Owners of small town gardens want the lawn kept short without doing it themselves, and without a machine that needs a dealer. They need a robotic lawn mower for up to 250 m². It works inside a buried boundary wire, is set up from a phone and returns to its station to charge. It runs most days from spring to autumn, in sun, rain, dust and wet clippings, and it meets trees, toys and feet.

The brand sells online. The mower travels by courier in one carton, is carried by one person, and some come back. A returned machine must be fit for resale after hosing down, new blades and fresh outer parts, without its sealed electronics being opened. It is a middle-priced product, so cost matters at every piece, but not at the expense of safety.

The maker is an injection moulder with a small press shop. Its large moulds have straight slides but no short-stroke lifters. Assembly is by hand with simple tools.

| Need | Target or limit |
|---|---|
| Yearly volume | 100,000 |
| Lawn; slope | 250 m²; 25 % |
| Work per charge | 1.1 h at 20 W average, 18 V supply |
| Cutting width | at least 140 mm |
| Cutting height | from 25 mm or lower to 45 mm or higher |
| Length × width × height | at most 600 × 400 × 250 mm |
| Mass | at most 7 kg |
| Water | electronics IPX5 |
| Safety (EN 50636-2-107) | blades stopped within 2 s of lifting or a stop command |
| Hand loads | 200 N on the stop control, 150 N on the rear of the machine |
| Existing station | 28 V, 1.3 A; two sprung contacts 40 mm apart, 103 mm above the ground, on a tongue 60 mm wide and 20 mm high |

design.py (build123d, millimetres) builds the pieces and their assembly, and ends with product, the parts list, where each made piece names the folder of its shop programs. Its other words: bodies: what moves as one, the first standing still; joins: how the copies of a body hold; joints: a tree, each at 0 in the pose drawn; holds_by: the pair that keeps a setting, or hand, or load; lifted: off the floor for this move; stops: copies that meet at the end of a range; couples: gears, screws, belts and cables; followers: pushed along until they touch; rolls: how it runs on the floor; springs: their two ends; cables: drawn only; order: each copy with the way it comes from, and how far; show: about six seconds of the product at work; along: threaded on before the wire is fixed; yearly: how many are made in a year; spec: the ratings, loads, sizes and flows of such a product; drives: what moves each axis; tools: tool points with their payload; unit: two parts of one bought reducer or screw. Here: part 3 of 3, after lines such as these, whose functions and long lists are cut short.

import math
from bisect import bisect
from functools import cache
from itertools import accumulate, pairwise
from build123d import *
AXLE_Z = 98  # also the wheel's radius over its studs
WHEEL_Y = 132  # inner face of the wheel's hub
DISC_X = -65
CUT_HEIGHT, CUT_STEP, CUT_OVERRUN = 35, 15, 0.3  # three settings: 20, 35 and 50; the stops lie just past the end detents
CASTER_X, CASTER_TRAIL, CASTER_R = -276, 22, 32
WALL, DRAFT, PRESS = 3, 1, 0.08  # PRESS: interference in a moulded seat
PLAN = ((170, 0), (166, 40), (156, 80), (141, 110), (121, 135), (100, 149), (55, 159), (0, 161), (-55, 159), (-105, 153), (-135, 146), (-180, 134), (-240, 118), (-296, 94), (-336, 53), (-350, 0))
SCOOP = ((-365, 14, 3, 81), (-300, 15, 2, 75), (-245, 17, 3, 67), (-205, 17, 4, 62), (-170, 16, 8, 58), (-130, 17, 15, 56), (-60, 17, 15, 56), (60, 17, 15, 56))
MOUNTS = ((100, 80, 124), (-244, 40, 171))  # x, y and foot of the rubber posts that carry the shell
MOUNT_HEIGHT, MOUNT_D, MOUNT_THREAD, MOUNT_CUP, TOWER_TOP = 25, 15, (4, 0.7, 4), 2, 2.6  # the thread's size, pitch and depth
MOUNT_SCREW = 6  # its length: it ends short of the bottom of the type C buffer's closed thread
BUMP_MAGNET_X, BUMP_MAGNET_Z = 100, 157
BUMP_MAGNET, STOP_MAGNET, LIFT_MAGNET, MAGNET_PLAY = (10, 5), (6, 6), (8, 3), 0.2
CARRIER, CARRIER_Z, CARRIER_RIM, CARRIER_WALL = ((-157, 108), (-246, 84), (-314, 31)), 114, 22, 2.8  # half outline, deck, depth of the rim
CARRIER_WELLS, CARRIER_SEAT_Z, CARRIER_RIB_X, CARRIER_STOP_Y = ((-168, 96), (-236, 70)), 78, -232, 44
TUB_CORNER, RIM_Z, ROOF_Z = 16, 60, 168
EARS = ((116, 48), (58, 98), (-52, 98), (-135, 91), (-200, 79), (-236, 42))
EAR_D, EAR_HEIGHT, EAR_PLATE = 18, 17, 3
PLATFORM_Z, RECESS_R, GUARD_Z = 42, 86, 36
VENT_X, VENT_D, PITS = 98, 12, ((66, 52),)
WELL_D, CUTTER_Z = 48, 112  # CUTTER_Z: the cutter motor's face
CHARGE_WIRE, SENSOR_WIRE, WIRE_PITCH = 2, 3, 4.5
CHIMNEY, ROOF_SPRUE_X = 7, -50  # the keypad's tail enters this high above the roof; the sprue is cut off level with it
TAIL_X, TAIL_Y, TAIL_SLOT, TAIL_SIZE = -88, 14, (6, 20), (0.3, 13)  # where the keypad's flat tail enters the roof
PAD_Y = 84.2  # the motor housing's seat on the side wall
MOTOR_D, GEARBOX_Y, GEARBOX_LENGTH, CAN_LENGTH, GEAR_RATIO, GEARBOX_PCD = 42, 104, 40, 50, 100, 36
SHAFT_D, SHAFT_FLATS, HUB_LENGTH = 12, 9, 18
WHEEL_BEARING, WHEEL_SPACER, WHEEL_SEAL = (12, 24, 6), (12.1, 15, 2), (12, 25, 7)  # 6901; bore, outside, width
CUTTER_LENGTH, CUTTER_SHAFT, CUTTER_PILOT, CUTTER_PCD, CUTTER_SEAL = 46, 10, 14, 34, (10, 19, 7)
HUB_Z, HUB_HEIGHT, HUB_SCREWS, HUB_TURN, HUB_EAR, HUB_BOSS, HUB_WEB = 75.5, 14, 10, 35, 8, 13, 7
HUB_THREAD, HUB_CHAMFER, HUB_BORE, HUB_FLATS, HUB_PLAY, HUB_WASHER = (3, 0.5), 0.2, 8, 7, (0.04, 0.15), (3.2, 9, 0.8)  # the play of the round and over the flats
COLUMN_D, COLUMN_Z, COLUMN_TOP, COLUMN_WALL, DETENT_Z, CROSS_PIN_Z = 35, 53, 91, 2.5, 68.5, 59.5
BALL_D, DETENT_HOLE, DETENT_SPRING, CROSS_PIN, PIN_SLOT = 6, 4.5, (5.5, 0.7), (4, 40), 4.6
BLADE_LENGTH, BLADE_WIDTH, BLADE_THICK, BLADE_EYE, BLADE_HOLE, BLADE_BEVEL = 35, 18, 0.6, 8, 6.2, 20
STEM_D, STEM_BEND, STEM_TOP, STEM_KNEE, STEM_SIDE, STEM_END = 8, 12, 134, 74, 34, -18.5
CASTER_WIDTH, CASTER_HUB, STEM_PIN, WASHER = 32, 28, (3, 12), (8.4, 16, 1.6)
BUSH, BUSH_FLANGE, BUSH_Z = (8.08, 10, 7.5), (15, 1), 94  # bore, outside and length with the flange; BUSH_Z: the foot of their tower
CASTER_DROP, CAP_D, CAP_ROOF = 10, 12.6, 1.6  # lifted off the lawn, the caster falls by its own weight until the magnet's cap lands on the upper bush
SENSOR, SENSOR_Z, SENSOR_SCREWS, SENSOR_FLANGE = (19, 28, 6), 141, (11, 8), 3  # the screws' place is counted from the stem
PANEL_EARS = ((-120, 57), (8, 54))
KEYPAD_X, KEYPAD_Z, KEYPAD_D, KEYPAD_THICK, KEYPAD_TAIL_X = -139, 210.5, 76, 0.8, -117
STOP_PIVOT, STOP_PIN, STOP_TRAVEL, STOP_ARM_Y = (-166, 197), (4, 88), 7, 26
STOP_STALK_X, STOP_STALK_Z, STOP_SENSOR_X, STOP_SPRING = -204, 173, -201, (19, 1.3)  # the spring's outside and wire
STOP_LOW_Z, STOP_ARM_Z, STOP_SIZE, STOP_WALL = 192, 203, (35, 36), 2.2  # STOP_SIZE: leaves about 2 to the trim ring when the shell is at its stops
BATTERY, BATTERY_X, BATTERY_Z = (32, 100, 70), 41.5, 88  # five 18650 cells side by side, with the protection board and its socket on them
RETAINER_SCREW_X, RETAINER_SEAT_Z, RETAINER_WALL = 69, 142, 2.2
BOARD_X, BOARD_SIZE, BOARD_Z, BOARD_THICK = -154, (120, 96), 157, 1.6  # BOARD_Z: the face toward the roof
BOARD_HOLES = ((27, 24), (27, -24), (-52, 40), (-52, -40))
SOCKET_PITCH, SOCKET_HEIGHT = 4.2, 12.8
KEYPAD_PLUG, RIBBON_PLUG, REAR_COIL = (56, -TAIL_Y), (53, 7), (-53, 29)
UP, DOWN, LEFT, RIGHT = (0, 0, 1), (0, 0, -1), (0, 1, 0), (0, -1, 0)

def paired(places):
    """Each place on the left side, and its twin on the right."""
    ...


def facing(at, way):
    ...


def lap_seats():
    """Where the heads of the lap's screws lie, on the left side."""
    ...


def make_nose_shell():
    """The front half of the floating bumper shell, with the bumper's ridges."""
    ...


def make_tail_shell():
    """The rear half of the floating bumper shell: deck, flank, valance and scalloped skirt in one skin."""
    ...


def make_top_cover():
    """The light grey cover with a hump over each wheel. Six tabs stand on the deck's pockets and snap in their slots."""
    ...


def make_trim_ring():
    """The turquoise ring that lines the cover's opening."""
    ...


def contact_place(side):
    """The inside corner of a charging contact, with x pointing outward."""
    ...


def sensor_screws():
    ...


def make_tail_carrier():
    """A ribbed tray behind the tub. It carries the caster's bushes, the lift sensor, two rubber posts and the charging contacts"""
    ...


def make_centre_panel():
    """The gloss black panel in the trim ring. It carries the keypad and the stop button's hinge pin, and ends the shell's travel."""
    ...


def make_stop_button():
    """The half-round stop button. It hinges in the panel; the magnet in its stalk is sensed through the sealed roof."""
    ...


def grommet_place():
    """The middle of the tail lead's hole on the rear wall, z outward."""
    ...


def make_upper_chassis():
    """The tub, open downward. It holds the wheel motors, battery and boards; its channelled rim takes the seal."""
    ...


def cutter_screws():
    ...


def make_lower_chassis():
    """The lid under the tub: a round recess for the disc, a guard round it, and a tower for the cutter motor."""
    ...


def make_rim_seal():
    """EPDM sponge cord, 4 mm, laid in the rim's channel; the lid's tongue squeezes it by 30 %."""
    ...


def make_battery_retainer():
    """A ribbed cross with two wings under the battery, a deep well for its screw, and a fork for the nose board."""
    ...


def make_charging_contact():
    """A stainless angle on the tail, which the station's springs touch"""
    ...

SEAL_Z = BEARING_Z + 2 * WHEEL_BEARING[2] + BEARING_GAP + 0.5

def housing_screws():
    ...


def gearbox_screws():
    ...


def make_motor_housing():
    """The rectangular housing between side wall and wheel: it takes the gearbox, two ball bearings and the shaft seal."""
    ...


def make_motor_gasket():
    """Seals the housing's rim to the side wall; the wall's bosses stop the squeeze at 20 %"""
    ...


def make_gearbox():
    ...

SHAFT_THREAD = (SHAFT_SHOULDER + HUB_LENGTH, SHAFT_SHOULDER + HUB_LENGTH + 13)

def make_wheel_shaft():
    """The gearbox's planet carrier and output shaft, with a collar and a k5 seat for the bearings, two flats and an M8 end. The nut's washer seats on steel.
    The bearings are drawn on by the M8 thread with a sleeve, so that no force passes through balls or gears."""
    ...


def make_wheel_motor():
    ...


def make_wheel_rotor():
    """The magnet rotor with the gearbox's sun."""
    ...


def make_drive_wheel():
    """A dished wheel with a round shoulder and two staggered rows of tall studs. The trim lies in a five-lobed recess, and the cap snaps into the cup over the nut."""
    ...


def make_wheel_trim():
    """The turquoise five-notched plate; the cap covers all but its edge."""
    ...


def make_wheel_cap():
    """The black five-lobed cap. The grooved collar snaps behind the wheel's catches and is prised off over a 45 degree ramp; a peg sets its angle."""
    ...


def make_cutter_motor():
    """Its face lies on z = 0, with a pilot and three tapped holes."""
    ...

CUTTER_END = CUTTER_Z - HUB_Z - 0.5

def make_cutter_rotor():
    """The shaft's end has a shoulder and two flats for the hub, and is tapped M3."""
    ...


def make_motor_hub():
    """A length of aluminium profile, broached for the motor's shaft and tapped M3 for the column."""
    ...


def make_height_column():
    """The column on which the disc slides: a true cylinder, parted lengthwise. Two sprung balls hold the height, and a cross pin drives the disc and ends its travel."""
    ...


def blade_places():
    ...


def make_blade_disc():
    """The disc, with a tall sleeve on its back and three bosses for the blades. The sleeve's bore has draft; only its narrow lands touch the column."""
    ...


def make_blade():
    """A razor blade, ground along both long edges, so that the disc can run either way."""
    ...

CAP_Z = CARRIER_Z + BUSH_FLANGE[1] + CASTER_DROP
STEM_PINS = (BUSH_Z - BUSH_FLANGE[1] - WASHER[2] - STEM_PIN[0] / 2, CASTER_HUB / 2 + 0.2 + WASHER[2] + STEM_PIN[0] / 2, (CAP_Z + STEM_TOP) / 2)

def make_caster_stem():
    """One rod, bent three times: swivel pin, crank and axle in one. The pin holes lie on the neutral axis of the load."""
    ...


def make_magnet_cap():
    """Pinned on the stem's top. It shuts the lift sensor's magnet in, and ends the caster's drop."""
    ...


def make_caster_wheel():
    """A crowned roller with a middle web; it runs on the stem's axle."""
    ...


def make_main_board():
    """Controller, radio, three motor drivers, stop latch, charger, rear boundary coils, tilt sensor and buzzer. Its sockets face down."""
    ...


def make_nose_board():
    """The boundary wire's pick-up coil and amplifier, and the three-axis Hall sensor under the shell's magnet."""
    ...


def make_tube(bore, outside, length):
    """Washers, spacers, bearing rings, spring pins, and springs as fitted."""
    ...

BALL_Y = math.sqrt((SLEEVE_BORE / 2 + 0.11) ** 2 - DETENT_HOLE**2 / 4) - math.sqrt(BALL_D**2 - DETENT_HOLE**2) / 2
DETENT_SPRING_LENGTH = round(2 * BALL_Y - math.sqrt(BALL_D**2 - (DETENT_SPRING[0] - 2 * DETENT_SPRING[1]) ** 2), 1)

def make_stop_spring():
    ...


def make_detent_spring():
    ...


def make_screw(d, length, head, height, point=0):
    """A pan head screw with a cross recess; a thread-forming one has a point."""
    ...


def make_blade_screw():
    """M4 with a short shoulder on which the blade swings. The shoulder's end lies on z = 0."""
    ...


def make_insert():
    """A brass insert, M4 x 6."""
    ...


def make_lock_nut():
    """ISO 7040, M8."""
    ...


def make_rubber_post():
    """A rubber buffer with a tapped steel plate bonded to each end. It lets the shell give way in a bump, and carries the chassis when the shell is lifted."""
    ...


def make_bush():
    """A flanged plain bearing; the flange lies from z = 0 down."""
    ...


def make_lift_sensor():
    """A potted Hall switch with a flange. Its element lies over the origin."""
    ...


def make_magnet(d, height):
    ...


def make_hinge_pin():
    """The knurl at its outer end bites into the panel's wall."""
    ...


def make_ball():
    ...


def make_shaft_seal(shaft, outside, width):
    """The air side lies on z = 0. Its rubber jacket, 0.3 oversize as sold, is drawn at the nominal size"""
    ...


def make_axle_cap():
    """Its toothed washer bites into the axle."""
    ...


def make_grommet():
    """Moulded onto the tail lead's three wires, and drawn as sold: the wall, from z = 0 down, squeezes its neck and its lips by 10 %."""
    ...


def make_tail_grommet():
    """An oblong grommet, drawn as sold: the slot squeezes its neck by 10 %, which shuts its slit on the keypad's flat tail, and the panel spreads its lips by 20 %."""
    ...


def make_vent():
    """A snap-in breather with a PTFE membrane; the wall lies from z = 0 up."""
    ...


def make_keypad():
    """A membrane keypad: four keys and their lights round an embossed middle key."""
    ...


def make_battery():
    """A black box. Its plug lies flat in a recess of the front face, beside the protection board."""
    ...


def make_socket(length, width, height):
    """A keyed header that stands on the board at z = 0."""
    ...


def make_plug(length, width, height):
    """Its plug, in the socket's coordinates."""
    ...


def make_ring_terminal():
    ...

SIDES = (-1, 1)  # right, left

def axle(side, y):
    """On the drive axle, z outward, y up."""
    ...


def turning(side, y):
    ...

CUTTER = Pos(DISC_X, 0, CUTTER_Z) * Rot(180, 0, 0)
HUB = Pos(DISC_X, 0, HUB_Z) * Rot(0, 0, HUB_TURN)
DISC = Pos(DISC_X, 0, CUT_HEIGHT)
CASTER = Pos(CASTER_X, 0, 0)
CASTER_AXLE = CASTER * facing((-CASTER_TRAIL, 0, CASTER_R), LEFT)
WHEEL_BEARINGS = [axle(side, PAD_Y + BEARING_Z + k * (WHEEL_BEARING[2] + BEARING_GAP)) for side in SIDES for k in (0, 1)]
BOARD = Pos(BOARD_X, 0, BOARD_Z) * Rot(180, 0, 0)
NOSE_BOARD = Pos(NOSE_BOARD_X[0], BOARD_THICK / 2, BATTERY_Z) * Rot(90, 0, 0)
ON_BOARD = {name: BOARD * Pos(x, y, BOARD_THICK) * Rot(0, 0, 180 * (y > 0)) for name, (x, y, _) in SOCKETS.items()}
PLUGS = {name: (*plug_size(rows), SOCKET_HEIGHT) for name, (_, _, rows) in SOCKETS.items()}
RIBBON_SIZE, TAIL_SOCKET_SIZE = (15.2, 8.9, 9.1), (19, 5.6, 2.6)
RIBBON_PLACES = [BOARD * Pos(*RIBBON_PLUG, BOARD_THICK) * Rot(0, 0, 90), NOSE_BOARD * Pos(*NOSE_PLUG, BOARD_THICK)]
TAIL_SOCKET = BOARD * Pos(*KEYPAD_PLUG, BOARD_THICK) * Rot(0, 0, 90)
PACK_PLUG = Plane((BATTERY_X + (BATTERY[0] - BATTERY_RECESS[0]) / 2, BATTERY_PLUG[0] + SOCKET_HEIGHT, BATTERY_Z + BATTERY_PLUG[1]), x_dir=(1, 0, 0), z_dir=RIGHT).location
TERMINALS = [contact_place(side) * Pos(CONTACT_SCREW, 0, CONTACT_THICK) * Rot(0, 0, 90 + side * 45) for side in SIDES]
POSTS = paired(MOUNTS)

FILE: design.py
if __name__ == "__main__":
    screw_42, screw_35, screw_m3, hub_screw = make_screw(4.2, 16, 8, 3.4, 3.4), make_screw(3.5, 13, 6.6, 2.9, 2.8), make_screw(3, 8, 5.6, 2.4), make_screw(3, 12, 5.6, 2.4)
    wheel, trim, cap, housing, gasket = make_drive_wheel(), make_wheel_trim(), make_wheel_cap(), make_motor_housing(), make_motor_gasket()
    gearbox, shaft, motor, rotor, wheel_seal = make_gearbox(), make_wheel_shaft(), make_wheel_motor(), make_wheel_rotor(), make_shaft_seal(*WHEEL_SEAL)
    wheel_rings = make_tube(15.9, *WHEEL_BEARING[1:]), make_tube(SHAFT_D, 15.8, WHEEL_BEARING[2])
    washer, nut, ball, bush, wheel_spacer = make_tube(*WASHER), make_lock_nut(), make_ball(), make_bush(), make_tube(*WHEEL_SPACER)
    board_screw, post_screw, stem_pin = make_screw(3.5, 9.5, 6.6, 2.9, 2.8), make_screw(MOUNT_THREAD[0], MOUNT_SCREW, 9.2, 2.2), make_tube(1.8, *STEM_PIN)
    blade, blade_screw, insert, rubber_post, contact, terminal = make_blade(), make_blade_screw(), make_insert(), make_rubber_post(), make_charging_contact(), make_ring_terminal()
    motor_socket, motor_plug, battery_plug = make_socket(*PLUGS["left motor"]), make_plug(*PLUGS["left motor"]), make_plug(*PLUGS["battery"])
    ribbon_socket, ribbon_plug = make_socket(*RIBBON_SIZE), make_plug(*RIBBON_SIZE)
    assembly = Compound(children=[
        Pos() * make_upper_chassis(),  # Upper chassis-1
        Pos() * make_lower_chassis(),  # Lower chassis-1
        Pos() * make_rim_seal(),  # Rim seal-1
        *[facing((x, y, RIM_Z - WALL), DOWN) * screw_42 for x, y in paired(EARS)],  # Rim screw
        Pos(VENT_X - 3, 0, PLATFORM_Z + 6) * make_vent(),  # Vent-1
        grommet_place() * make_grommet(),  # Grommet-1
        Pos(TAIL_X, TAIL_Y, ROOF_Z + CHIMNEY) * make_tail_grommet(),  # Tail grommet-1
        Pos() * make_nose_shell(),  # Nose shell-1
        Pos() * make_tail_shell(),  # Tail shell-1
        *[Pos(at) * screw_42 for at in paired(lap_seats())],  # Lap screw
        Pos() * make_top_cover(),  # Top cover-1
        Pos() * make_trim_ring(),  # Trim ring-1
        *[Pos(at) * rubber_post for at in POSTS],  # Rubber post
        *[facing((x, y, z - TOWER_TOP), DOWN) * post_screw for x, y, z in POSTS],  # Post screw
        *[Pos(x, y, z + MOUNT_HEIGHT + WALL) * post_screw for x, y, z in POSTS],  # Shell screw
        Pos(BUMP_MAGNET_X, 0, BUMP_MAGNET_Z) * make_magnet(*BUMP_MAGNET),  # Bump magnet-1
        Pos(STOP_STALK_X, 0, STOP_STALK_Z) * make_magnet(*STOP_MAGNET),  # Stop magnet-1
        Pos() * make_centre_panel(),  # Centre panel-1
        *[Pos(x, y, ROOF_Z + EAR_PLATE) * screw_35 for x, y in paired(PANEL_EARS)],  # Panel screw
        Pos(KEYPAD_X, 0, KEYPAD_Z - KEYPAD_THICK) * make_keypad(),  # Keypad-1

        Pos() * make_stop_button(),  # Stop button-1
        facing((STOP_PIVOT[0], -STOP_PIN[1] / 2, STOP_PIVOT[1]), LEFT) * make_hinge_pin(),  # Hinge pin-1
        Pos(STOP_STALK_X, 0, ROOF_Z) * make_stop_spring(),  # Stop spring-1
        *[axle(side, PAD_Y) * housing for side in SIDES],  # Motor housing
        *[axle(side, PAD_Y) * gasket for side in SIDES],  # Motor gasket
        *[axle(side, GEARBOX_Y + WALL) * Pos(x, y) * screw_42 for side in SIDES for x, y in housing_screws()],  # Housing screw
        *[axle(side, GEARBOX_Y) * gearbox for side in SIDES],  # Gearbox
        *[axle(side, GEARBOX_Y + WALL) * Pos(x, y) * screw_m3 for side in SIDES for x, y in gearbox_screws()],  # Gearbox screw
        *[axle(side, GEARBOX_Y - GEARBOX_LENGTH) * motor for side in SIDES],  # Wheel motor
        *[axle(side, GEARBOX_Y - GEARBOX_LENGTH) * rotor for side in SIDES],  # Wheel rotor
        *[turning(side, GEARBOX_Y) * shaft for side in SIDES],  # Wheel shaft
        *[place * wheel_rings[0] for place in WHEEL_BEARINGS],  # Wheel bearing outer
        *[place * wheel_rings[1] for place in WHEEL_BEARINGS],  # Wheel bearing inner
        *[place * Pos(0, 0, WHEEL_BEARING[2]) * wheel_spacer for place in WHEEL_BEARINGS[::2]],  # Bearing spacer
        *[axle(side, PAD_Y + SEAL_Z + WHEEL_SEAL[2]) * Rot(180, 0, 0) * wheel_seal for side in SIDES],  # Wheel seal
        *[turning(side, WHEEL_Y) * wheel for side in SIDES],  # Drive wheel
        *[turning(side, WHEEL_Y + HUB_LENGTH) * washer for side in SIDES],  # Washer
        *[turning(side, WHEEL_Y + HUB_LENGTH + WASHER[2]) * nut for side in SIDES],  # Lock nut
        *[turning(side, WHEEL_Y) * trim for side in SIDES],  # Wheel trim
        *[turning(side, WHEEL_Y) * cap for side in SIDES],  # Wheel cap
        CUTTER * make_cutter_motor(),  # Cutter motor-1
        CUTTER * Rot(0, 0, -HUB_TURN) * make_cutter_rotor(),  # Cutter rotor-1
        *[facing((DISC_X + x, y, CUTTER_Z - WALL), DOWN) * screw_m3 for x, y in cutter_screws()],  # Cutter screw
        Pos(DISC_X, 0, CUTTER_Z - 2 - CUTTER_SEAL[2]) * make_shaft_seal(*CUTTER_SEAL),  # Cutter seal-1
        HUB * make_motor_hub(),  # Motor hub-1
        HUB * Pos(0, 0, -HUB_WASHER[2]) * make_tube(*HUB_WASHER),  # Shaft washer-1
        HUB * facing((0, 0, -HUB_WASHER[2]), DOWN) * make_screw(3, 8, 5.7, 1.65),  # Shaft screw-1
        Pos(DISC_X, 0, COLUMN_Z) * make_height_column(),  # Height column-1
        *[HUB * facing((side * HUB_SCREWS, 0, -COLUMN_WALL), DOWN) * hub_screw for side in SIDES],  # Hub screw
        facing((DISC_X - CROSS_PIN[1] / 2, 0, CROSS_PIN_Z), (1, 0, 0)) * make_tube(3, *CROSS_PIN),  # Cross pin-1
        facing((DISC_X, -DETENT_SPRING_LENGTH / 2, DETENT_Z), LEFT) * make_detent_spring(),  # Detent spring-1
        *[Pos(DISC_X, side * BALL_Y, DETENT_Z) * ball for side in SIDES],  # Detent ball
        DISC * make_blade_disc(),  # Blade disc-1
        *[DISC * place * facing((0, 0, BLADE_THICK + 0.4), DOWN) * insert for place in blade_places()],  # Insert
        *[DISC * place * blade for place in blade_places()],  # Blade
        *[DISC * place * facing((0, 0, BLADE_THICK + 0.4), DOWN) * blade_screw for place in blade_places()],  # Blade screw
        Pos() * make_tail_carrier(),  # Tail carrier-1
        *[Pos(x, y, CARRIER_SEAT_Z + WALL) * screw_42 for x, y in paired(CARRIER_WELLS)],  # Carrier screw
        *[contact_place(side) * contact for side in SIDES],  # Charging contact
        *[place * terminal for place in TERMINALS],  # Ring terminal
        *[place * Pos(0, 0, 0.8) * screw_35 for place in TERMINALS],  # Contact screw
        CASTER * make_caster_stem(),  # Caster stem-1
        *[CASTER * facing((0, 0, z), way) * bush for z, way in ((BUSH_Z, UP), (CARRIER_Z, DOWN))],  # Caster bush
        CASTER * Pos(0, 0, CAP_Z) * make_magnet_cap(),  # Magnet cap-1
        CASTER * Pos(0, 0, STEM_TOP) * make_magnet(*LIFT_MAGNET),  # Lift magnet-1
        CASTER * Pos(0, 0, SENSOR_Z) * make_lift_sensor(),  # Lift sensor-1
        *[Pos(x, y, SENSOR_Z + SENSOR_FLANGE) * screw_35 for x, y in sensor_screws()],  # Sensor screw
        CASTER * facing((0, -STEM_PIN[1] / 2, STEM_PINS[0]), LEFT) * stem_pin,  # Spring pin-1
        CASTER * facing((-CASTER_TRAIL - STEM_PIN[1] / 2, STEM_PINS[1], CASTER_R), (1, 0, 0)) * stem_pin,  # Spring pin-2
        CASTER * facing((0, -STEM_PIN[1] / 2, STEM_PINS[2]), LEFT) * stem_pin,  # Spring pin-3
        CASTER_AXLE * Pos(0, 0, CASTER_HUB / 2 + 0.2) * washer,  # Washer-3
        CASTER * Pos(0, 0, STEM_PINS[0] + STEM_PIN[0] / 2) * washer,  # Washer-4
        CASTER_AXLE * make_caster_wheel(),  # Caster wheel-1
        CASTER_AXLE * facing((0, 0, -CASTER_HUB / 2 - 0.3), DOWN) * make_axle_cap(),  # Axle cap-1
        Pos(BATTERY_X, 0, BATTERY_Z) * make_battery(),  # Battery-1
        Pos() * make_battery_retainer(),  # Battery retainer-1
        facing((RETAINER_SCREW_X, 0, RETAINER_SEAT_Z - 2.5), DOWN) * screw_42,  # Retainer screw-1
        BOARD * make_main_board(),  # Main board-1
        *[BOARD * Pos(x, y, BOARD_THICK) * board_screw for x, y in BOARD_HOLES],  # Board screw
        NOSE_BOARD * make_nose_board(),  # Nose board-1
        *[ON_BOARD[name] * motor_socket for name in ("right motor", "left motor")],  # Motor socket
        *[ON_BOARD[name] * motor_plug for name in ("right motor", "left motor")],  # Motor plug
        ON_BOARD["cutter"] * make_socket(*PLUGS["cutter"]),  # Cutter socket-1
        ON_BOARD["cutter"] * make_plug(*PLUGS["cutter"]),  # Cutter plug-1
        ON_BOARD["battery"] * make_socket(*PLUGS["battery"]),  # Battery socket-1
        *[place * battery_plug for place in (ON_BOARD["battery"], PACK_PLUG)],  # Battery plug
        ON_BOARD["charge"] * make_socket(*PLUGS["charge"]),  # Charge socket-1
        ON_BOARD["charge"] * make_plug(*PLUGS["charge"]),  # Charge plug-1
        *[place * ribbon_socket for place in RIBBON_PLACES],  # Ribbon socket
        *[place * ribbon_plug for place in RIBBON_PLACES],  # Ribbon plug
        TAIL_SOCKET * make_socket(*TAIL_SOCKET_SIZE),  # Keypad socket-1
    ])


def copies(name, *numbers):
    """copies("Blade", 3) is Blade-1 to Blade-3; copies("Blade", 2, 3) is Blade-2 to Blade-3."""
    first, last = numbers if len(numbers) > 1 else (1, *numbers)
    return [f"{name}-{n}" for n in range(first, last + 1)]


def made(name, material, finish, **more):
    return {name: {"folder": name.lower().replace(" ", "_"), "material": material, "finish": finish, **more}}


def bought(name, what, material=None, finish=None, grams=None, **more):
    words = {"bought": what, "material": material, "finish": finish, "grams": grams, **more}
    return {name: {key: value for key, value in words.items() if value is not None}}


def thread(d, pitch, start, end, male=False):
    return {"male": male, "d": d, "pitch": pitch, "from": list(start), "to": list(end)}


def put(names, way=None, travel=None, **more):
    return {"put": [names] if isinstance(names, str) else names, **({"from": list(way), "travel": travel} if way else {}), **more}


def hinge(name, on, moves, at, axis, **more):
    return {"name": name, "type": "hinge", "on": on, "moves": moves, "at": list(at), "axis": list(axis), **more}


def cable(d, finish, *through):
    return {"d": d, "finish": finish, "through": [["frame", list(at), list(way)] for at, way in through]}


def plug_end(place, height=SOCKET_HEIGHT, y=0):
    """Where a lead enters its plug, and the way it runs."""
    end = (place * Pos(0, y, height * 1.6)).position
    return end, (place.position - (place * Pos(0, 0, 1)).position)


def lead_start(place, height=SOCKET_HEIGHT, y=0):
    end, way = plug_end(place, height, y)
    return end, -way


def through_grommet(k):
    """Two points of a wire of the tail lead, outside and inside the rear wall."""
    return [((grommet_place() * Pos(0, k * WIRE_PITCH, z)).position, FORWARD) for z in (9, -9)]


def drive_steps(n, side):
    """The inboard bearing and the spacer go onto the shaft first; the outboard bearing is drawn against the spacer, and the seal follows over a fitting sleeve."""
    out, inside, name = (0, side, 0), (0, -side, 0), f"drive {n}"
    rings = [[f"Wheel bearing {ring}-{k}" for ring in ("outer", "inner")] for k in (2 * n - 1, 2 * n)]
    return [{"group": f"gear motor {n}", "steps": [put([f"{part}-{n}" for part in ("Gearbox", "Wheel shaft", "Wheel motor", "Wheel rotor")]), put(rings[0], out, 70), put(f"Bearing spacer-{n}", out, 60)]},
            {"group": name, "steps": [put(f"Motor housing-{n}"), put(f"@gear motor {n}", inside, 110), put(copies("Gearbox screw", 4 * n - 3, 4 * n), out, 40), put(rings[1], out, 60), put(f"Wheel seal-{n}", out, 50)]},
            put(f"Motor gasket-{n}", out, 30), put("@" + name, out, 100), put(copies("Housing screw", 4 * n - 3, 4 * n), out, 45)]


def wheel_steps(n, side):
    return [put(f"{part}-{n}", (0, side, 0), 50) for part in ("Drive wheel", "Washer", "Lock nut", "Wheel trim", "Wheel cap")]


GEAR_MOTOR = "brushless motor with Hall sensors and planetary gearbox, 42 mm, 18 V 11 W, 100:1"  # 0.03 N m at 3,600 rpm; 70 % through three stages
CUTTER_MOTOR = "brushless motor with Hall sensors and a 75 C thermal cut-out on its case, 42 mm, 18 V 25 W, 2500 rpm"
SEALING_SCREW = "sealing screw, pan head with an O-ring under it,"  # for the holes that lead from the wet side into the chassis
SHELL_GREY, COVER_GREY, TURQUOISE, BLACK = "#66676c plastic", "#9c9da2 plastic", "#12bccb plastic", "#17181a plastic"
WHEELS = [(1, "right", -1), (2, "left", 1)]
BACK, FORWARD = (-1, 0, 0), (1, 0, 0)
CUT_STOPS = (-CUT_STEP - CUT_OVERRUN, CUT_STEP + CUT_OVERRUN)

product = {
    "name": "Robot lawn mower, 250 m2",
    "yearly": 100000,
    "pieces": {
        **made("Nose shell", "ASA", SHELL_GREY), **made("Tail shell", "ASA", SHELL_GREY), **made("Top cover", "ASA", COVER_GREY), **made("Trim ring", "ASA", TURQUOISE),
        **made("Centre panel", "ASA", "#1d2230 plastic"), **made("Stop button", "ASA", "#f4581e plastic"),
        **made("Upper chassis", "ASA", BLACK), **made("Lower chassis", "ASA", BLACK), **made("Battery retainer", "ASA", BLACK), **made("Tail carrier", "ASA", BLACK),
        **made("Motor housing", "PA6-GF30", BLACK), **made("Motor gasket", "rubber EPDM", "black rubber"),
        **made("Drive wheel", "PP-GF30", BLACK), **made("Wheel trim", "ASA", TURQUOISE), **made("Wheel cap", "PP", "#232426 plastic"),
        **made("Motor hub", "aluminium 6063-T6", "aluminium", threads=[thread(*HUB_THREAD, (x, 0, HUB_HEIGHT), (x, 0, 0)) for x in (HUB_SCREWS, -HUB_SCREWS)]),
        **made("Height column", "acetal (POM)", BLACK), **made("Blade disc", "PA6-GF30", BLACK), **made("Blade", "stainless steel 420", "stainless steel"),
        **made("Caster stem", "stainless steel 304", "stainless steel"), **made("Magnet cap", "acetal (POM)", BLACK),
        **made("Caster wheel", "PA6", BLACK), **made("Charging contact", "stainless steel 304", "stainless steel"),
        **made("Stop spring", "stainless steel 304", "stainless steel"), **made("Detent spring", "stainless steel 304", "stainless steel"),
        **made("Main board", "FR4", "green"), **made("Nose board", "FR4", "green"),
        **bought("Gearbox", GEAR_MOTOR, "steel", "blackened steel", 180, threads=[thread(3, 0.5, (x, y, 0), (x, y, -7)) for x, y in gearbox_screws()]),
        **bought("Wheel shaft", GEAR_MOTOR, "stainless steel", "stainless steel", 150, threads=[thread(8, 1.25, (0, 0, SHAFT_THREAD[1]), (0, 0, SHAFT_THREAD[0]), True)]),
        **bought("Wheel motor", GEAR_MOTOR, "steel", "zinc steel", 240), **bought("Wheel rotor", GEAR_MOTOR, "steel", "steel", 70),
        **bought("Cutter motor", CUTTER_MOTOR, "steel", "zinc steel", 240, threads=[thread(3, 0.5, (x, y, 0), (x, y, -7)) for x, y in cutter_screws()]),
        **bought("Cutter rotor", CUTTER_MOTOR, "stainless steel", "stainless steel", 80, threads=[thread(*HUB_THREAD, (0, 0, CUTTER_END), (0, 0, CUTTER_END - 9))]),
        **bought("Battery", "lithium-ion battery pack 18 V 2.1 Ah, five 18650 cells, with protection board and thermistor", "ABS", "black plastic", 300),
        **bought("Keypad", "membrane keypad, five keys and five lights, self-adhesive, with flat tail", "PET", "#44464c plastic", 6),
        **bought("Rim seal", "EPDM sponge cord 4 mm", "foam", "black rubber", 7),
        **bought("Vent", "snap-in vent plug 12 mm with PTFE membrane and O-ring", "PA6", "light grey plastic", 2),
        **bought("Grommet", "sealing grommet moulded on the tail lead, for a 20 mm hole, 3 mm panel", "rubber", "black rubber", 4),
        **bought("Tail grommet", "flat cable grommet for a tail 13 x 0.3, for a slot 20 x 6, 1.5 mm panel", "rubber", "black rubber", 0.8),
        **bought("Rubber post", "rubber buffer 15 x 25, type C, M4 female both ends, bonded, stainless, 55 Shore A", "rubber", "black rubber", 10,
                 threads=[thread(*MOUNT_THREAD[:2], (0, 0, z), (0, 0, z + way * MOUNT_THREAD[2])) for z, way in ((0, 1), (MOUNT_HEIGHT, -1))]),
        **bought("Lift sensor", "Hall switch, flange mount 28 x 19 x 6, potted IP67, 3-wire, 3.3 V, on at 20 mT, off at 14 mT", "PA6", "black plastic", 5),
        **bought("Wheel seal", "rotary shaft seal 12 x 25 x 7, type A, nbr", "rubber", "black rubber", 4),
        **bought("Cutter seal", "rotary shaft seal 10 x 19 x 7, type A, nbr", "rubber", "black rubber", 2),
        **{f"Wheel bearing {ring}": {"bought": "ball bearing 6901-2RS, 12 x 24 x 6, stainless", "material": "stainless steel", "finish": "stainless steel", "grams": grams} for ring, grams in (("outer", 8), ("inner", 3.5))},
        **bought("Bearing spacer", "spacer ring 12.1 x 15 x 2, stainless", "stainless steel", "stainless steel", 1),
        **bought("Caster bush", "flanged plain bush 8 x 10 x 7.5, flange 15 x 1, dry running", "acetal (POM)", "dark grey plastic", 0.5),
        **bought("Spring pin", "slotted spring pin ISO 8752 3 x 12, stainless", "stainless steel", "stainless steel", 0.4),
        **bought("Axle cap", "push-on axle cap 8 mm, domed, stainless", "stainless steel", "stainless steel", 2),
        **bought("Blade screw", "blade screw M4 with shoulder 5.9 x 1.2 and locking patch, stainless", "stainless steel", "stainless steel", 2, threads=[thread(4, 0.7, (0, 0, 0), (0, 0, -6), True)]),
        **bought("Insert", "INSERT M4x6"), **bought("Detent ball", "BALL 6", finish="stainless steel"), **bought("Bump magnet", "MAGNET 10x5"), **bought("Stop magnet", "MAGNET 6x6"), **bought("Lift magnet", "MAGNET 8x3"),
        **bought("Cross pin", "slotted spring pin ISO 13337 4 x 40, light duty, stainless", "stainless steel", "stainless steel", 1.7),
        **bought("Hinge pin", "knurled pin 4 x 88, stainless", "stainless steel", "stainless steel", 8.4),
        **bought("Shaft washer", "large washer ISO 7093 3.2 x 9 x 0.8, stainless", "stainless steel", "stainless steel", 0.3), **bought("Washer", "ISO7089 M8", finish="stainless steel"), **bought("Lock nut", "ISO7040 M8", finish="stainless steel"),
        **{name + " screw": {"bought": size, "finish": "stainless steel"} for size, names in {
            "TAPPING 4.2x16": ("Rim", "Carrier", "Lap", "Retainer"), "TAPPING 3.5x13": ("Panel", "Contact", "Sensor"), "TAPPING 3.5x9.5": ("Board",)}.items() for name in names},
        **{f"{name} screw": {"bought": f"{kind} M3 x {length} with locking patch, stainless", "material": "stainless steel", "finish": "stainless steel", "grams": 0.8,
                             "threads": [thread(3, 0.5, (0, 0, 0), (0, 0, -length), True)]}
           for name, kind, length in (("Gearbox", SEALING_SCREW, 8), ("Cutter", SEALING_SCREW, 8), ("Hub", "pan head screw ISO 7045", 12), ("Shaft", "button head screw ISO 7380", 8))},
        **bought("Housing screw", f"{SEALING_SCREW} thread-forming 4.2 x 16, stainless", "stainless steel", "stainless steel", 2, threads=[thread(4.2, -1.4, (0, 0, 0), (0, 0, -16), True)]),
        **{f"{name} screw": {"bought": f"flanged button head screw ISO 7380-2 M4 x {MOUNT_SCREW} with locking patch, stainless", "material": "stainless steel", "finish": "stainless steel", "grams": 1.5,
                             "threads": [thread(*MOUNT_THREAD[:2], (0, 0, 0), (0, 0, -MOUNT_SCREW), True)]} for name in ("Post", "Shell")},
        **bought("Ring terminal", "crimp ring terminal M3.5, 0.5-1.5 mm2", "copper", "tin", 0.7),
        **{f"{name} {part}": {"bought": f"{kind} {pins}-pin, 4.2 mm pitch, keyed, 9 A", "material": "PA6", "finish": "white plastic", "grams": pins / 2}
           for name, pins in (("Motor", 8), ("Cutter", 10), ("Battery", 4), ("Charge", 6)) for part, kind in (("socket", "board header"), ("plug", "cable plug"))},
        **bought("Ribbon socket", "box header 6-pin, 2.54 mm pitch", "PA6", "black plastic", 1), **bought("Ribbon plug", "ribbon cable plug 6-pin, keyed", "PA6", "black plastic", 1),
        **bought("Keypad socket", "flat cable socket 12-pin, 1 mm pitch", "PA6", "black plastic", 0.5),
    },
    "bodies": {
        "frame": ["Upper chassis-1"],
        **{f"{name} wheel": [f"{part}-{n}" for part in ("Drive wheel", "Wheel trim", "Wheel cap", "Wheel shaft", "Bearing spacer", "Washer", "Lock nut")] + copies("Wheel bearing inner", 2 * n - 1, 2 * n) for n, name, _ in WHEELS},
        **{f"{name} rotor": [f"Wheel rotor-{n}"] for n, name, _ in WHEELS},
        "spindle": ["Cutter rotor-1", "Motor hub-1", "Shaft washer-1", "Shaft screw-1", "Height column-1", "Cross pin-1", "Detent spring-1", *copies("Hub screw", 2)],
        "disc": ["Blade disc-1", *copies("Insert", 3), *copies("Blade screw", 3)],
        **{f"ball {n}": [f"Detent ball-{n}"] for n in (1, 2)},
        **{f"blade {n}": [f"Blade-{n}"] for n in (1, 2, 3)},
        "caster": ["Caster stem-1", "Magnet cap-1", "Lift magnet-1", *copies("Spring pin", 3), *copies("Washer", 3, 4), "Axle cap-1"],
        "caster wheel": ["Caster wheel-1"],
        "stop button": ["Stop button-1", "Stop magnet-1"],
    },
    "joins": [
        ["Trim ring-1", "Top cover-1", "glue"], *[["Top cover-1", name, "snap"] for name in ("Nose shell-1", "Tail shell-1")], ["Keypad-1", "Centre panel-1", "glue"],
        *[[name, "Upper chassis-1", "snap"] for name in ("Grommet-1", "Tail grommet-1")], ["Vent-1", "Lower chassis-1", "snap"],
        ["Bump magnet-1", "Nose shell-1", "glue"], ["Stop magnet-1", "Stop button-1", "glue"], ["Hinge pin-1", "Centre panel-1", "press"],
        *[[name, "Tail carrier-1", "press"] for name in copies("Caster bush", 2)],
        *[[f"Wheel bearing outer-{k}", f"Motor housing-{(k + 1) // 2}", "press"] for k in (1, 2, 3, 4)], *[[f"Wheel bearing inner-{k}", f"Wheel shaft-{(k + 1) // 2}", "press"] for k in (1, 2, 3, 4)],
        *[[f"Wheel seal-{n}", f"Motor housing-{n}", "press"] for n in (1, 2)], *[[f"Wheel cap-{n}", f"Drive wheel-{n}", "snap"] for n in (1, 2)],
        ["Cutter seal-1", "Lower chassis-1", "press"], ["Cross pin-1", "Height column-1", "press"],
        *[[name, "Blade disc-1", "press"] for name in copies("Insert", 3)],  # knurled and heat-set
        *[[name, "Caster stem-1", "press"] for name in copies("Spring pin", 3) + ["Axle cap-1"]],  # the pins spring open and the cap's teeth bite
        *[[name, "Main board-1", "solder"] for name in (*copies("Motor socket", 2), "Cutter socket-1", "Battery socket-1", "Charge socket-1", "Ribbon socket-1", "Keypad socket-1")],
        ["Ribbon socket-2", "Nose board-1", "solder"],
        ["Battery plug-2", "Battery-1", "press"],
        *[[f"{name} plug-{n}", f"{name} socket-{n}", "press"] for name, n in (("Motor", 1), ("Motor", 2), ("Cutter", 1), ("Battery", 1), ("Charge", 1), ("Ribbon", 1), ("Ribbon", 2))],
    ],
    "joints": [
        *[hinge(f"{name} wheel", "frame", f"{name} wheel", (0, side * WHEEL_Y, AXLE_Z), LEFT) for _, name, side in WHEELS],
        *[hinge(f"{name} rotor", "frame", f"{name} rotor", (0, side * (GEARBOX_Y - GEARBOX_LENGTH), AXLE_Z), LEFT) for _, name, side in WHEELS],
        hinge("cutter", "frame", "spindle", (DISC_X, 0, CUTTER_Z), UP),
        {"name": "cutting height", "type": "slide", "on": "spindle", "moves": "disc", "at": [DISC_X, 0, DETENT_Z], "axis": list(UP), "range": list(CUT_STOPS), "holds_by": ["Detent ball-1", "Blade disc-1"]},
        *[{"name": f"detent {n}", "type": "slide", "on": "spindle", "moves": f"ball {n}", "at": [DISC_X, side * BALL_Y, DETENT_Z], "axis": [0, side, 0], "range": [-1.3, 0.1]} for n, _, side in WHEELS],
        *[hinge(f"blade {n}", "disc", f"blade {n}", (DISC * place).position, UP) for n, place in enumerate(blade_places(), 1)],
        # The mower's weight holds the stem up against the lower bush; off the lawn it drops
        {"name": "caster swivel", "type": "turn-slide", "on": "frame", "moves": "caster", "at": [CASTER_X, 0, BUSH_Z], "axis": list(UP), "range": [-CASTER_DROP, 0], "lifted": True},
        hinge("caster roll", "caster", "caster wheel", CASTER_AXLE.position, LEFT),
        hinge("stop", "frame", "stop button", (STOP_PIVOT[0], 0, STOP_PIVOT[1]), RIGHT, range=[0, STOP_TRAVEL]),
    ],
    "stops": [
        *[{"joint": "cutting height", "at": at, "between": ["Blade disc-1", "Cross pin-1"]} for at in CUT_STOPS],
        {"joint": "caster swivel.slide", "at": 0, "between": ["Washer-4", "Caster bush-1"]}, {"joint": "caster swivel.slide", "at": -CASTER_DROP, "between": ["Magnet cap-1", "Caster bush-2"]},
        {"joint": "stop", "at": 0, "between": ["Stop button-1", "Centre panel-1"]}, {"joint": "stop", "at": STOP_TRAVEL, "between": ["Stop button-1", "Upper chassis-1"]},
    ],
    "couples": [{"follows": f"{name} rotor", "drive": f"{name} wheel", "ratio": GEAR_RATIO, "between": [f"Wheel rotor-{n}", f"Wheel shaft-{n}"], "unit": True} for n, name, _ in WHEELS],
    "followers": [{"joint": f"detent {n}", "between": [f"Detent ball-{n}", "Blade disc-1"], "toward": 1} for n in (1, 2)],
    "springs": [
        {"copy": "Stop spring-1", "from": ["frame", [STOP_STALK_X, 0, ROOF_Z]], "to": ["stop button", [STOP_STALK_X, 0, STOP_LOW_Z]]},
        {"copy": "Detent spring-1", "from": ["ball 1", [DISC_X, -DETENT_SPRING_LENGTH / 2, DETENT_Z]], "to": ["ball 2", [DISC_X, DETENT_SPRING_LENGTH / 2, DETENT_Z]]},
    ],
    # A slope of 25 % with rolling drag and speeding up asks 1 N m of each wheel. The disc runs up, or brakes, in under a second
    "drives": [
        *[{"joint": f"{name} wheel", "by": [f"Wheel motor-{n}", f"Wheel rotor-{n}"], "rated": 2, "peak": 4, "speed": 216} for n, name, _ in WHEELS],
        {"joint": "cutter", "by": ["Cutter motor-1", "Cutter rotor-1"], "rated": 0.09, "peak": 0.12, "speed": 15000},
    ],
    "tools": [{"on": "Blade disc-1", "at": [DISC_X, 0, CUT_HEIGHT], "payload_kg": 0}],
    "rolls": {"along": [1, 0, 0], "wheels": [["right wheel", "Drive wheel-1"], ["left wheel", "Drive wheel-2"], ["caster roll", "Caster wheel-1"]]},
    # Rails: 18 V from the pack through the main board's 7.5 A fuse, to the motor switch and the on/off switch; 3.3 V 0.2 A from a step-down converter, fed by that switch or by the station.
    # The station's 28 V 1.3 A reach the charger through the contacts and the tail lead; it gives 1.5 A up to 21 V without the controller, and wakes a pack that has cut off.
    # The keypad's power key switches the mower on, and the controller holds it on; switched off it draws 0.05 mA.
    # Each wheel motor (0.8 A, limited to 1.6) and the cutter (1.7 A, limited to 2.3) has its own three-phase driver of 8 A, which bears the 5.6 A of braking, and one bundle for its phases and Hall sensors.
    # Two more wires in the cutter's bundle lead its thermal cut-out to the controller, which rests the cutter before the motor's seat in the chassis softens.
    # The stop button's magnet gives 5.3 mT at rest and 13 mT pressed. Over 9.1 mT or under 3 mT two Hall switches on the main board clear a latch, which brakes all three motors at once
    # and opens the motor switch a second and a half later. Only the start key sets the latch again, and only with the lift sensor on and the tilt sensor upright.
    # The lift sensor sees 55 mT while the caster stands on the lawn, and lets go once it has dropped 5 mm; that, or a broken wire, clears the same latch without the controller.
    # The controller clears it too, when the nose is lifted or the mower tilts.
    # The nose board (front boundary coil, bump and nose lift sensor) hangs on the ribbon, the keypad on its flat tail. Two rear boundary coils, the tilt sensor and the buzzer lie on the main board.
    # The pack's yellow wires are its thermistor and data line. The tail lead comes ready-made, with ring terminals, lift sensor, grommet and plug.
    "cables": [
        *[cable(4.5, "yellow plastic", ((-MOTOR_D / 2, side * 19, AXLE_Z), BACK), ((-36, side * 42, 100), (-0.3, side, 0)), ((-66, side * 64, 104), BACK), ((-98, side * 48, 111), (-0.6, -side * 0.6, 0.5)),
                plug_end(ON_BOARD[f"{name} motor"])) for _, name, side in WHEELS],
        cable(4.5, "blue plastic", ((DISC_X, MOTOR_D / 2, CUTTER_Z + CUTTER_LENGTH - 7), LEFT), ((-76, 56, 142), (-0.6, 0.6, -0.5)), ((-108, 66, 116), (-1, -0.1, -0.5)), ((-133, 48, 112), (-0.6, -0.7, 0.4)), plug_end(ON_BOARD["cutter"])),
        *[cable(1.7, f"{colour} plastic", lead_start(PACK_PLUG, y=k), ((52, -52, 102 + k), (0, -1, 0.1)), ((38, -66, 120 + k), (-0.8, -0.1, 0.8)), ((0, -60, 138 + k), BACK), ((-70, -68, 128 + k), (-1, 0, -0.3)),
                ((-108, -64, 114 + k), (-1, 0.2, -0.3)), ((-130, -47, 114 + k), (-0.5, 0.7, 0.5)), plug_end(ON_BOARD["battery"], y=-k))
          for colour, k in (("red", 3), ("yellow", 1), ("yellow", -1), ("black", -3))],
        cable(1, "grey plastic", lead_start(RIBBON_PLACES[1], RIBBON_SIZE[2]), ((88, -36, 122), (-0.6, -0.5, 0.7)), ((52, -62, 140), (-1, -0.2, 0.2)), ((0, -50, 150), (-1, 0.2, 0)),
              ((-70, -34, 132), (-1, 0.3, -0.3)), ((-94, -18, 125), (-0.8, 0.5, 0.1)), plug_end(RIBBON_PLACES[0], RIBBON_SIZE[2])),
        # The keypad's tail hangs in a drip loop under the panel, and in a service loop inside the tub
        cable(TAIL_SIZE[0], "light green plastic", ((KEYPAD_TAIL_X, TAIL_Y, KEYPAD_Z - KEYPAD_THICK), DOWN), ((KEYPAD_TAIL_X, TAIL_Y, ROOF_Z + 12), DOWN), ((-109, TAIL_Y, ROOF_Z + 3), FORWARD),
              ((-102, TAIL_Y, ROOF_Z + 14), UP), ((-95, TAIL_Y, ROOF_Z + 24), FORWARD), ((TAIL_X, TAIL_Y, ROOF_Z + CHIMNEY + 5), DOWN), ((TAIL_X, TAIL_Y, BOARD_Z + 4), DOWN), ((TAIL_X + 0.5, TAIL_Y, 132), DOWN),
              ((TAIL_X - 2, TAIL_Y, 126), BACK), ((TAIL_X - 4.5, TAIL_Y, 132), UP), ((TAIL_X - 4, TAIL_Y, BOARD_Z - 7), UP), ((BOARD_X + KEYPAD_PLUG[0] + TAIL_SOCKET_SIZE[1] / 2, TAIL_Y, BOARD_Z - 3), BACK)),
        *[cable(CHARGE_WIRE, finish, ((place * Pos(0, 15, 2)).position, (place * Pos(0, 16, 2)).position - (place * Pos(0, 15, 2)).position), ((-276, side * 32, CARRIER_Z + 3), (1, -side * 0.2, 0)),
                ((-252, side * 16, CARRIER_Z + 6), (1, -side * 0.6, 0.5)), *through_grommet(side), ((-200, 14 + side * 3, 120 + side), (0.4, 0.8, -0.5)), ((-191, 34 + side * 2, 116), (0.2, 0.8, 0.6)), plug_end(ON_BOARD["charge"], y=-3 * side))
          for place, finish, side in zip(TERMINALS, ("black plastic", "red plastic"), SIDES)],
        cable(SENSOR_WIRE, "black plastic", ((CASTER_X, SENSOR[1] / 2, SENSOR_Z + SENSOR[2] / 2), LEFT), ((CASTER_X + 12, 26, SENSOR_Z), (1, 0, -0.3)), ((-250, 10, 133), (0.6, -1, -0.2)), *through_grommet(0),
              ((-200, 14, 120), (0.4, 0.8, -0.5)), ((-191, 34, 116), (0.2, 0.8, 0.6)), plug_end(ON_BOARD["charge"])),
    ],
    # The panel and the tail go on while the tub is still open, so that their leads can be passed in and plugged
    "order": [
        put("Upper chassis-1"), put("Tail grommet-1", UP, 10),
        {"group": "button", "steps": [put("Stop button-1"), put("Stop magnet-1", DOWN, 10)]},
        {"group": "panel", "steps": [put("Centre panel-1"), put("Keypad-1", UP, 10), put("@button", DOWN, 55), put("Hinge pin-1", LEFT, 95)]},
        put("Stop spring-1", UP, 10), put("@panel", UP, 50), put(copies("Panel screw", 4), UP, 20),
        {"group": "caster", "steps": [put("Caster stem-1"), put("Spring pin-1", RIGHT, 15), put("Spring pin-2", FORWARD, 15), put("Washer-3", RIGHT, 40), put("Caster wheel-1", RIGHT, 40), put("Axle cap-1", RIGHT, 10),
                                      put("Washer-4", UP, 50)]},
        {"group": "cap", "steps": [put("Magnet cap-1"), put("Lift magnet-1", DOWN, 15)]},
        {"group": "tail", "steps": [put("Tail carrier-1"), put("Caster bush-1", DOWN, 25), put("Caster bush-2", UP, 40), put(copies("Rubber post", 3, 4), UP, 10), put(copies("Post screw", 3, 4), DOWN, 95),
                                    put("@caster", DOWN, 70), put("@cap", UP, 30), put("Spring pin-3", RIGHT, 30), put("Lift sensor-1", UP, 20), put(copies("Sensor screw", 2), UP, 20),
                                    put(copies("Charging contact", 2), UP, 30), put(copies("Ring terminal", 2), UP, 10), put(copies("Contact screw", 2), UP, 20)]},
        put("@tail", path=[[0, 0, 3], [-110, 0, 0]]), put(copies("Carrier screw", 4), UP, 65), put("Grommet-1", BACK, 10),
        put(copies("Rubber post", 2), UP, 10), put(copies("Post screw", 2), DOWN, 75), *drive_steps(1, -1), *drive_steps(2, 1),
        {"group": "nose board", "steps": [put("Nose board-1"), put("Ribbon socket-2", RIGHT, 10), put("Ribbon plug-2", RIGHT, 15)]}, put("@nose board", DOWN, 100),
        {"group": "main board", "steps": [put("Main board-1"), put([*copies("Motor socket", 2), "Cutter socket-1", "Battery socket-1", "Charge socket-1", "Ribbon socket-1", "Keypad socket-1"], DOWN, 15)]},
        put("@main board", DOWN, 100), put(copies("Board screw", 4), DOWN, 110),
        {"group": "battery", "steps": [put("Battery-1"), put("Battery plug-2", RIGHT, 40)]}, put("@battery", DOWN, 100), put("Battery retainer-1", DOWN, 90), put("Retainer screw-1", DOWN, 100),
        put([*copies("Motor plug", 2), "Cutter plug-1", "Battery plug-1", "Charge plug-1", "Ribbon plug-1"], DOWN, 90), put("Rim seal-1", DOWN, 10),
        {"group": "lid", "steps": [put("Lower chassis-1"), put("Vent-1", DOWN, 15), put("Cutter seal-1", DOWN, 60), put(["Cutter motor-1", "Cutter rotor-1"], UP, 40),
                                   put(copies("Cutter screw", 3), DOWN, 65), put("Motor hub-1", DOWN, 40), put("Shaft washer-1", DOWN, 25), put("Shaft screw-1", DOWN, 35)]},
        put("@lid", DOWN, 100), put(copies("Rim screw", 2 * len(EARS)), DOWN, 20),
        {"group": "disc", "steps": [put("Blade disc-1"), put(copies("Insert", 3), DOWN, 10), put(copies("Blade", 3), DOWN, 10), put(copies("Blade screw", 3), DOWN, 10)]},

        {"group": "cutting head", "steps": [put("Height column-1"), put("Detent spring-1", LEFT, 35), put("Detent ball-1", RIGHT, 10), put("Detent ball-2", LEFT, 10),
                                            put("@disc", DOWN, 40, aside={"Detent ball-1": [0, 1.1, 0], "Detent ball-2": [0, -1.1, 0]}), put("Cross pin-1", FORWARD, 85)]},
        put("@cutting head", DOWN, 60), put(copies("Hub screw", 2), DOWN, 60),
        {"group": "shell", "steps": [put("Nose shell-1"), put("Bump magnet-1", DOWN, 130), put("Tail shell-1", UP, 40), put(copies("Lap screw", 4), UP, 30)]},
        put("@shell", UP, 200), put(copies("Shell screw", 4), UP, 40),
        {"group": "cover", "steps": [put("Top cover-1"), put("Trim ring-1", UP, 20)]}, put("@cover", UP, 60),
        *wheel_steps(1, -1), *wheel_steps(2, 1),
    ],
    "show": [
        {"move": {"cutting height": -CUT_STEP}, "seconds": 0.7},
        {"move": {"cutter": 2160, "roll": 600}, "seconds": 2.5, "steady": True},
        {"move": {"cutter": 3240, "roll": 350, "caster swivel.turn": 180}, "seconds": 1.4, "steady": True},
        {"move": {"cutter": 4320, "roll": 700, "caster swivel.turn": 360}, "seconds": 1.4, "steady": True},
        {"move": {"stop": STOP_TRAVEL}, "seconds": 0.4}, {"move": {"stop": 0}, "seconds": 0.3},
    ],
    "spec": {"size": [520, 340, 220], "grams": 6100, "volts": 18, "watts": 20, "run_hours": 1.1,
             "ip": 45,  # IPX5, for the chassis; the first digit isn't rated
             # A palm on the stop button, a hand on the tail, the wheels' whole push in reversing, and the wheels' peak torque
             "loads": [{"joint": "stop", "newtons": 200},
                       {"on": "Tail carrier-1", "newtons": 150, "way": list(DOWN), "at": [*MOUNTS[1]]},
                       {"on": "Tail shell-1", "newtons": 82, "way": list(FORWARD), "at": [PLAN[-1][0] + SCOOP[0][2], 0, SCOOP[0][3] - 4]},
                       *[{"joint": f"{name} wheel", "newton_metres": 4} for _, name, _ in WHEELS]]},
}
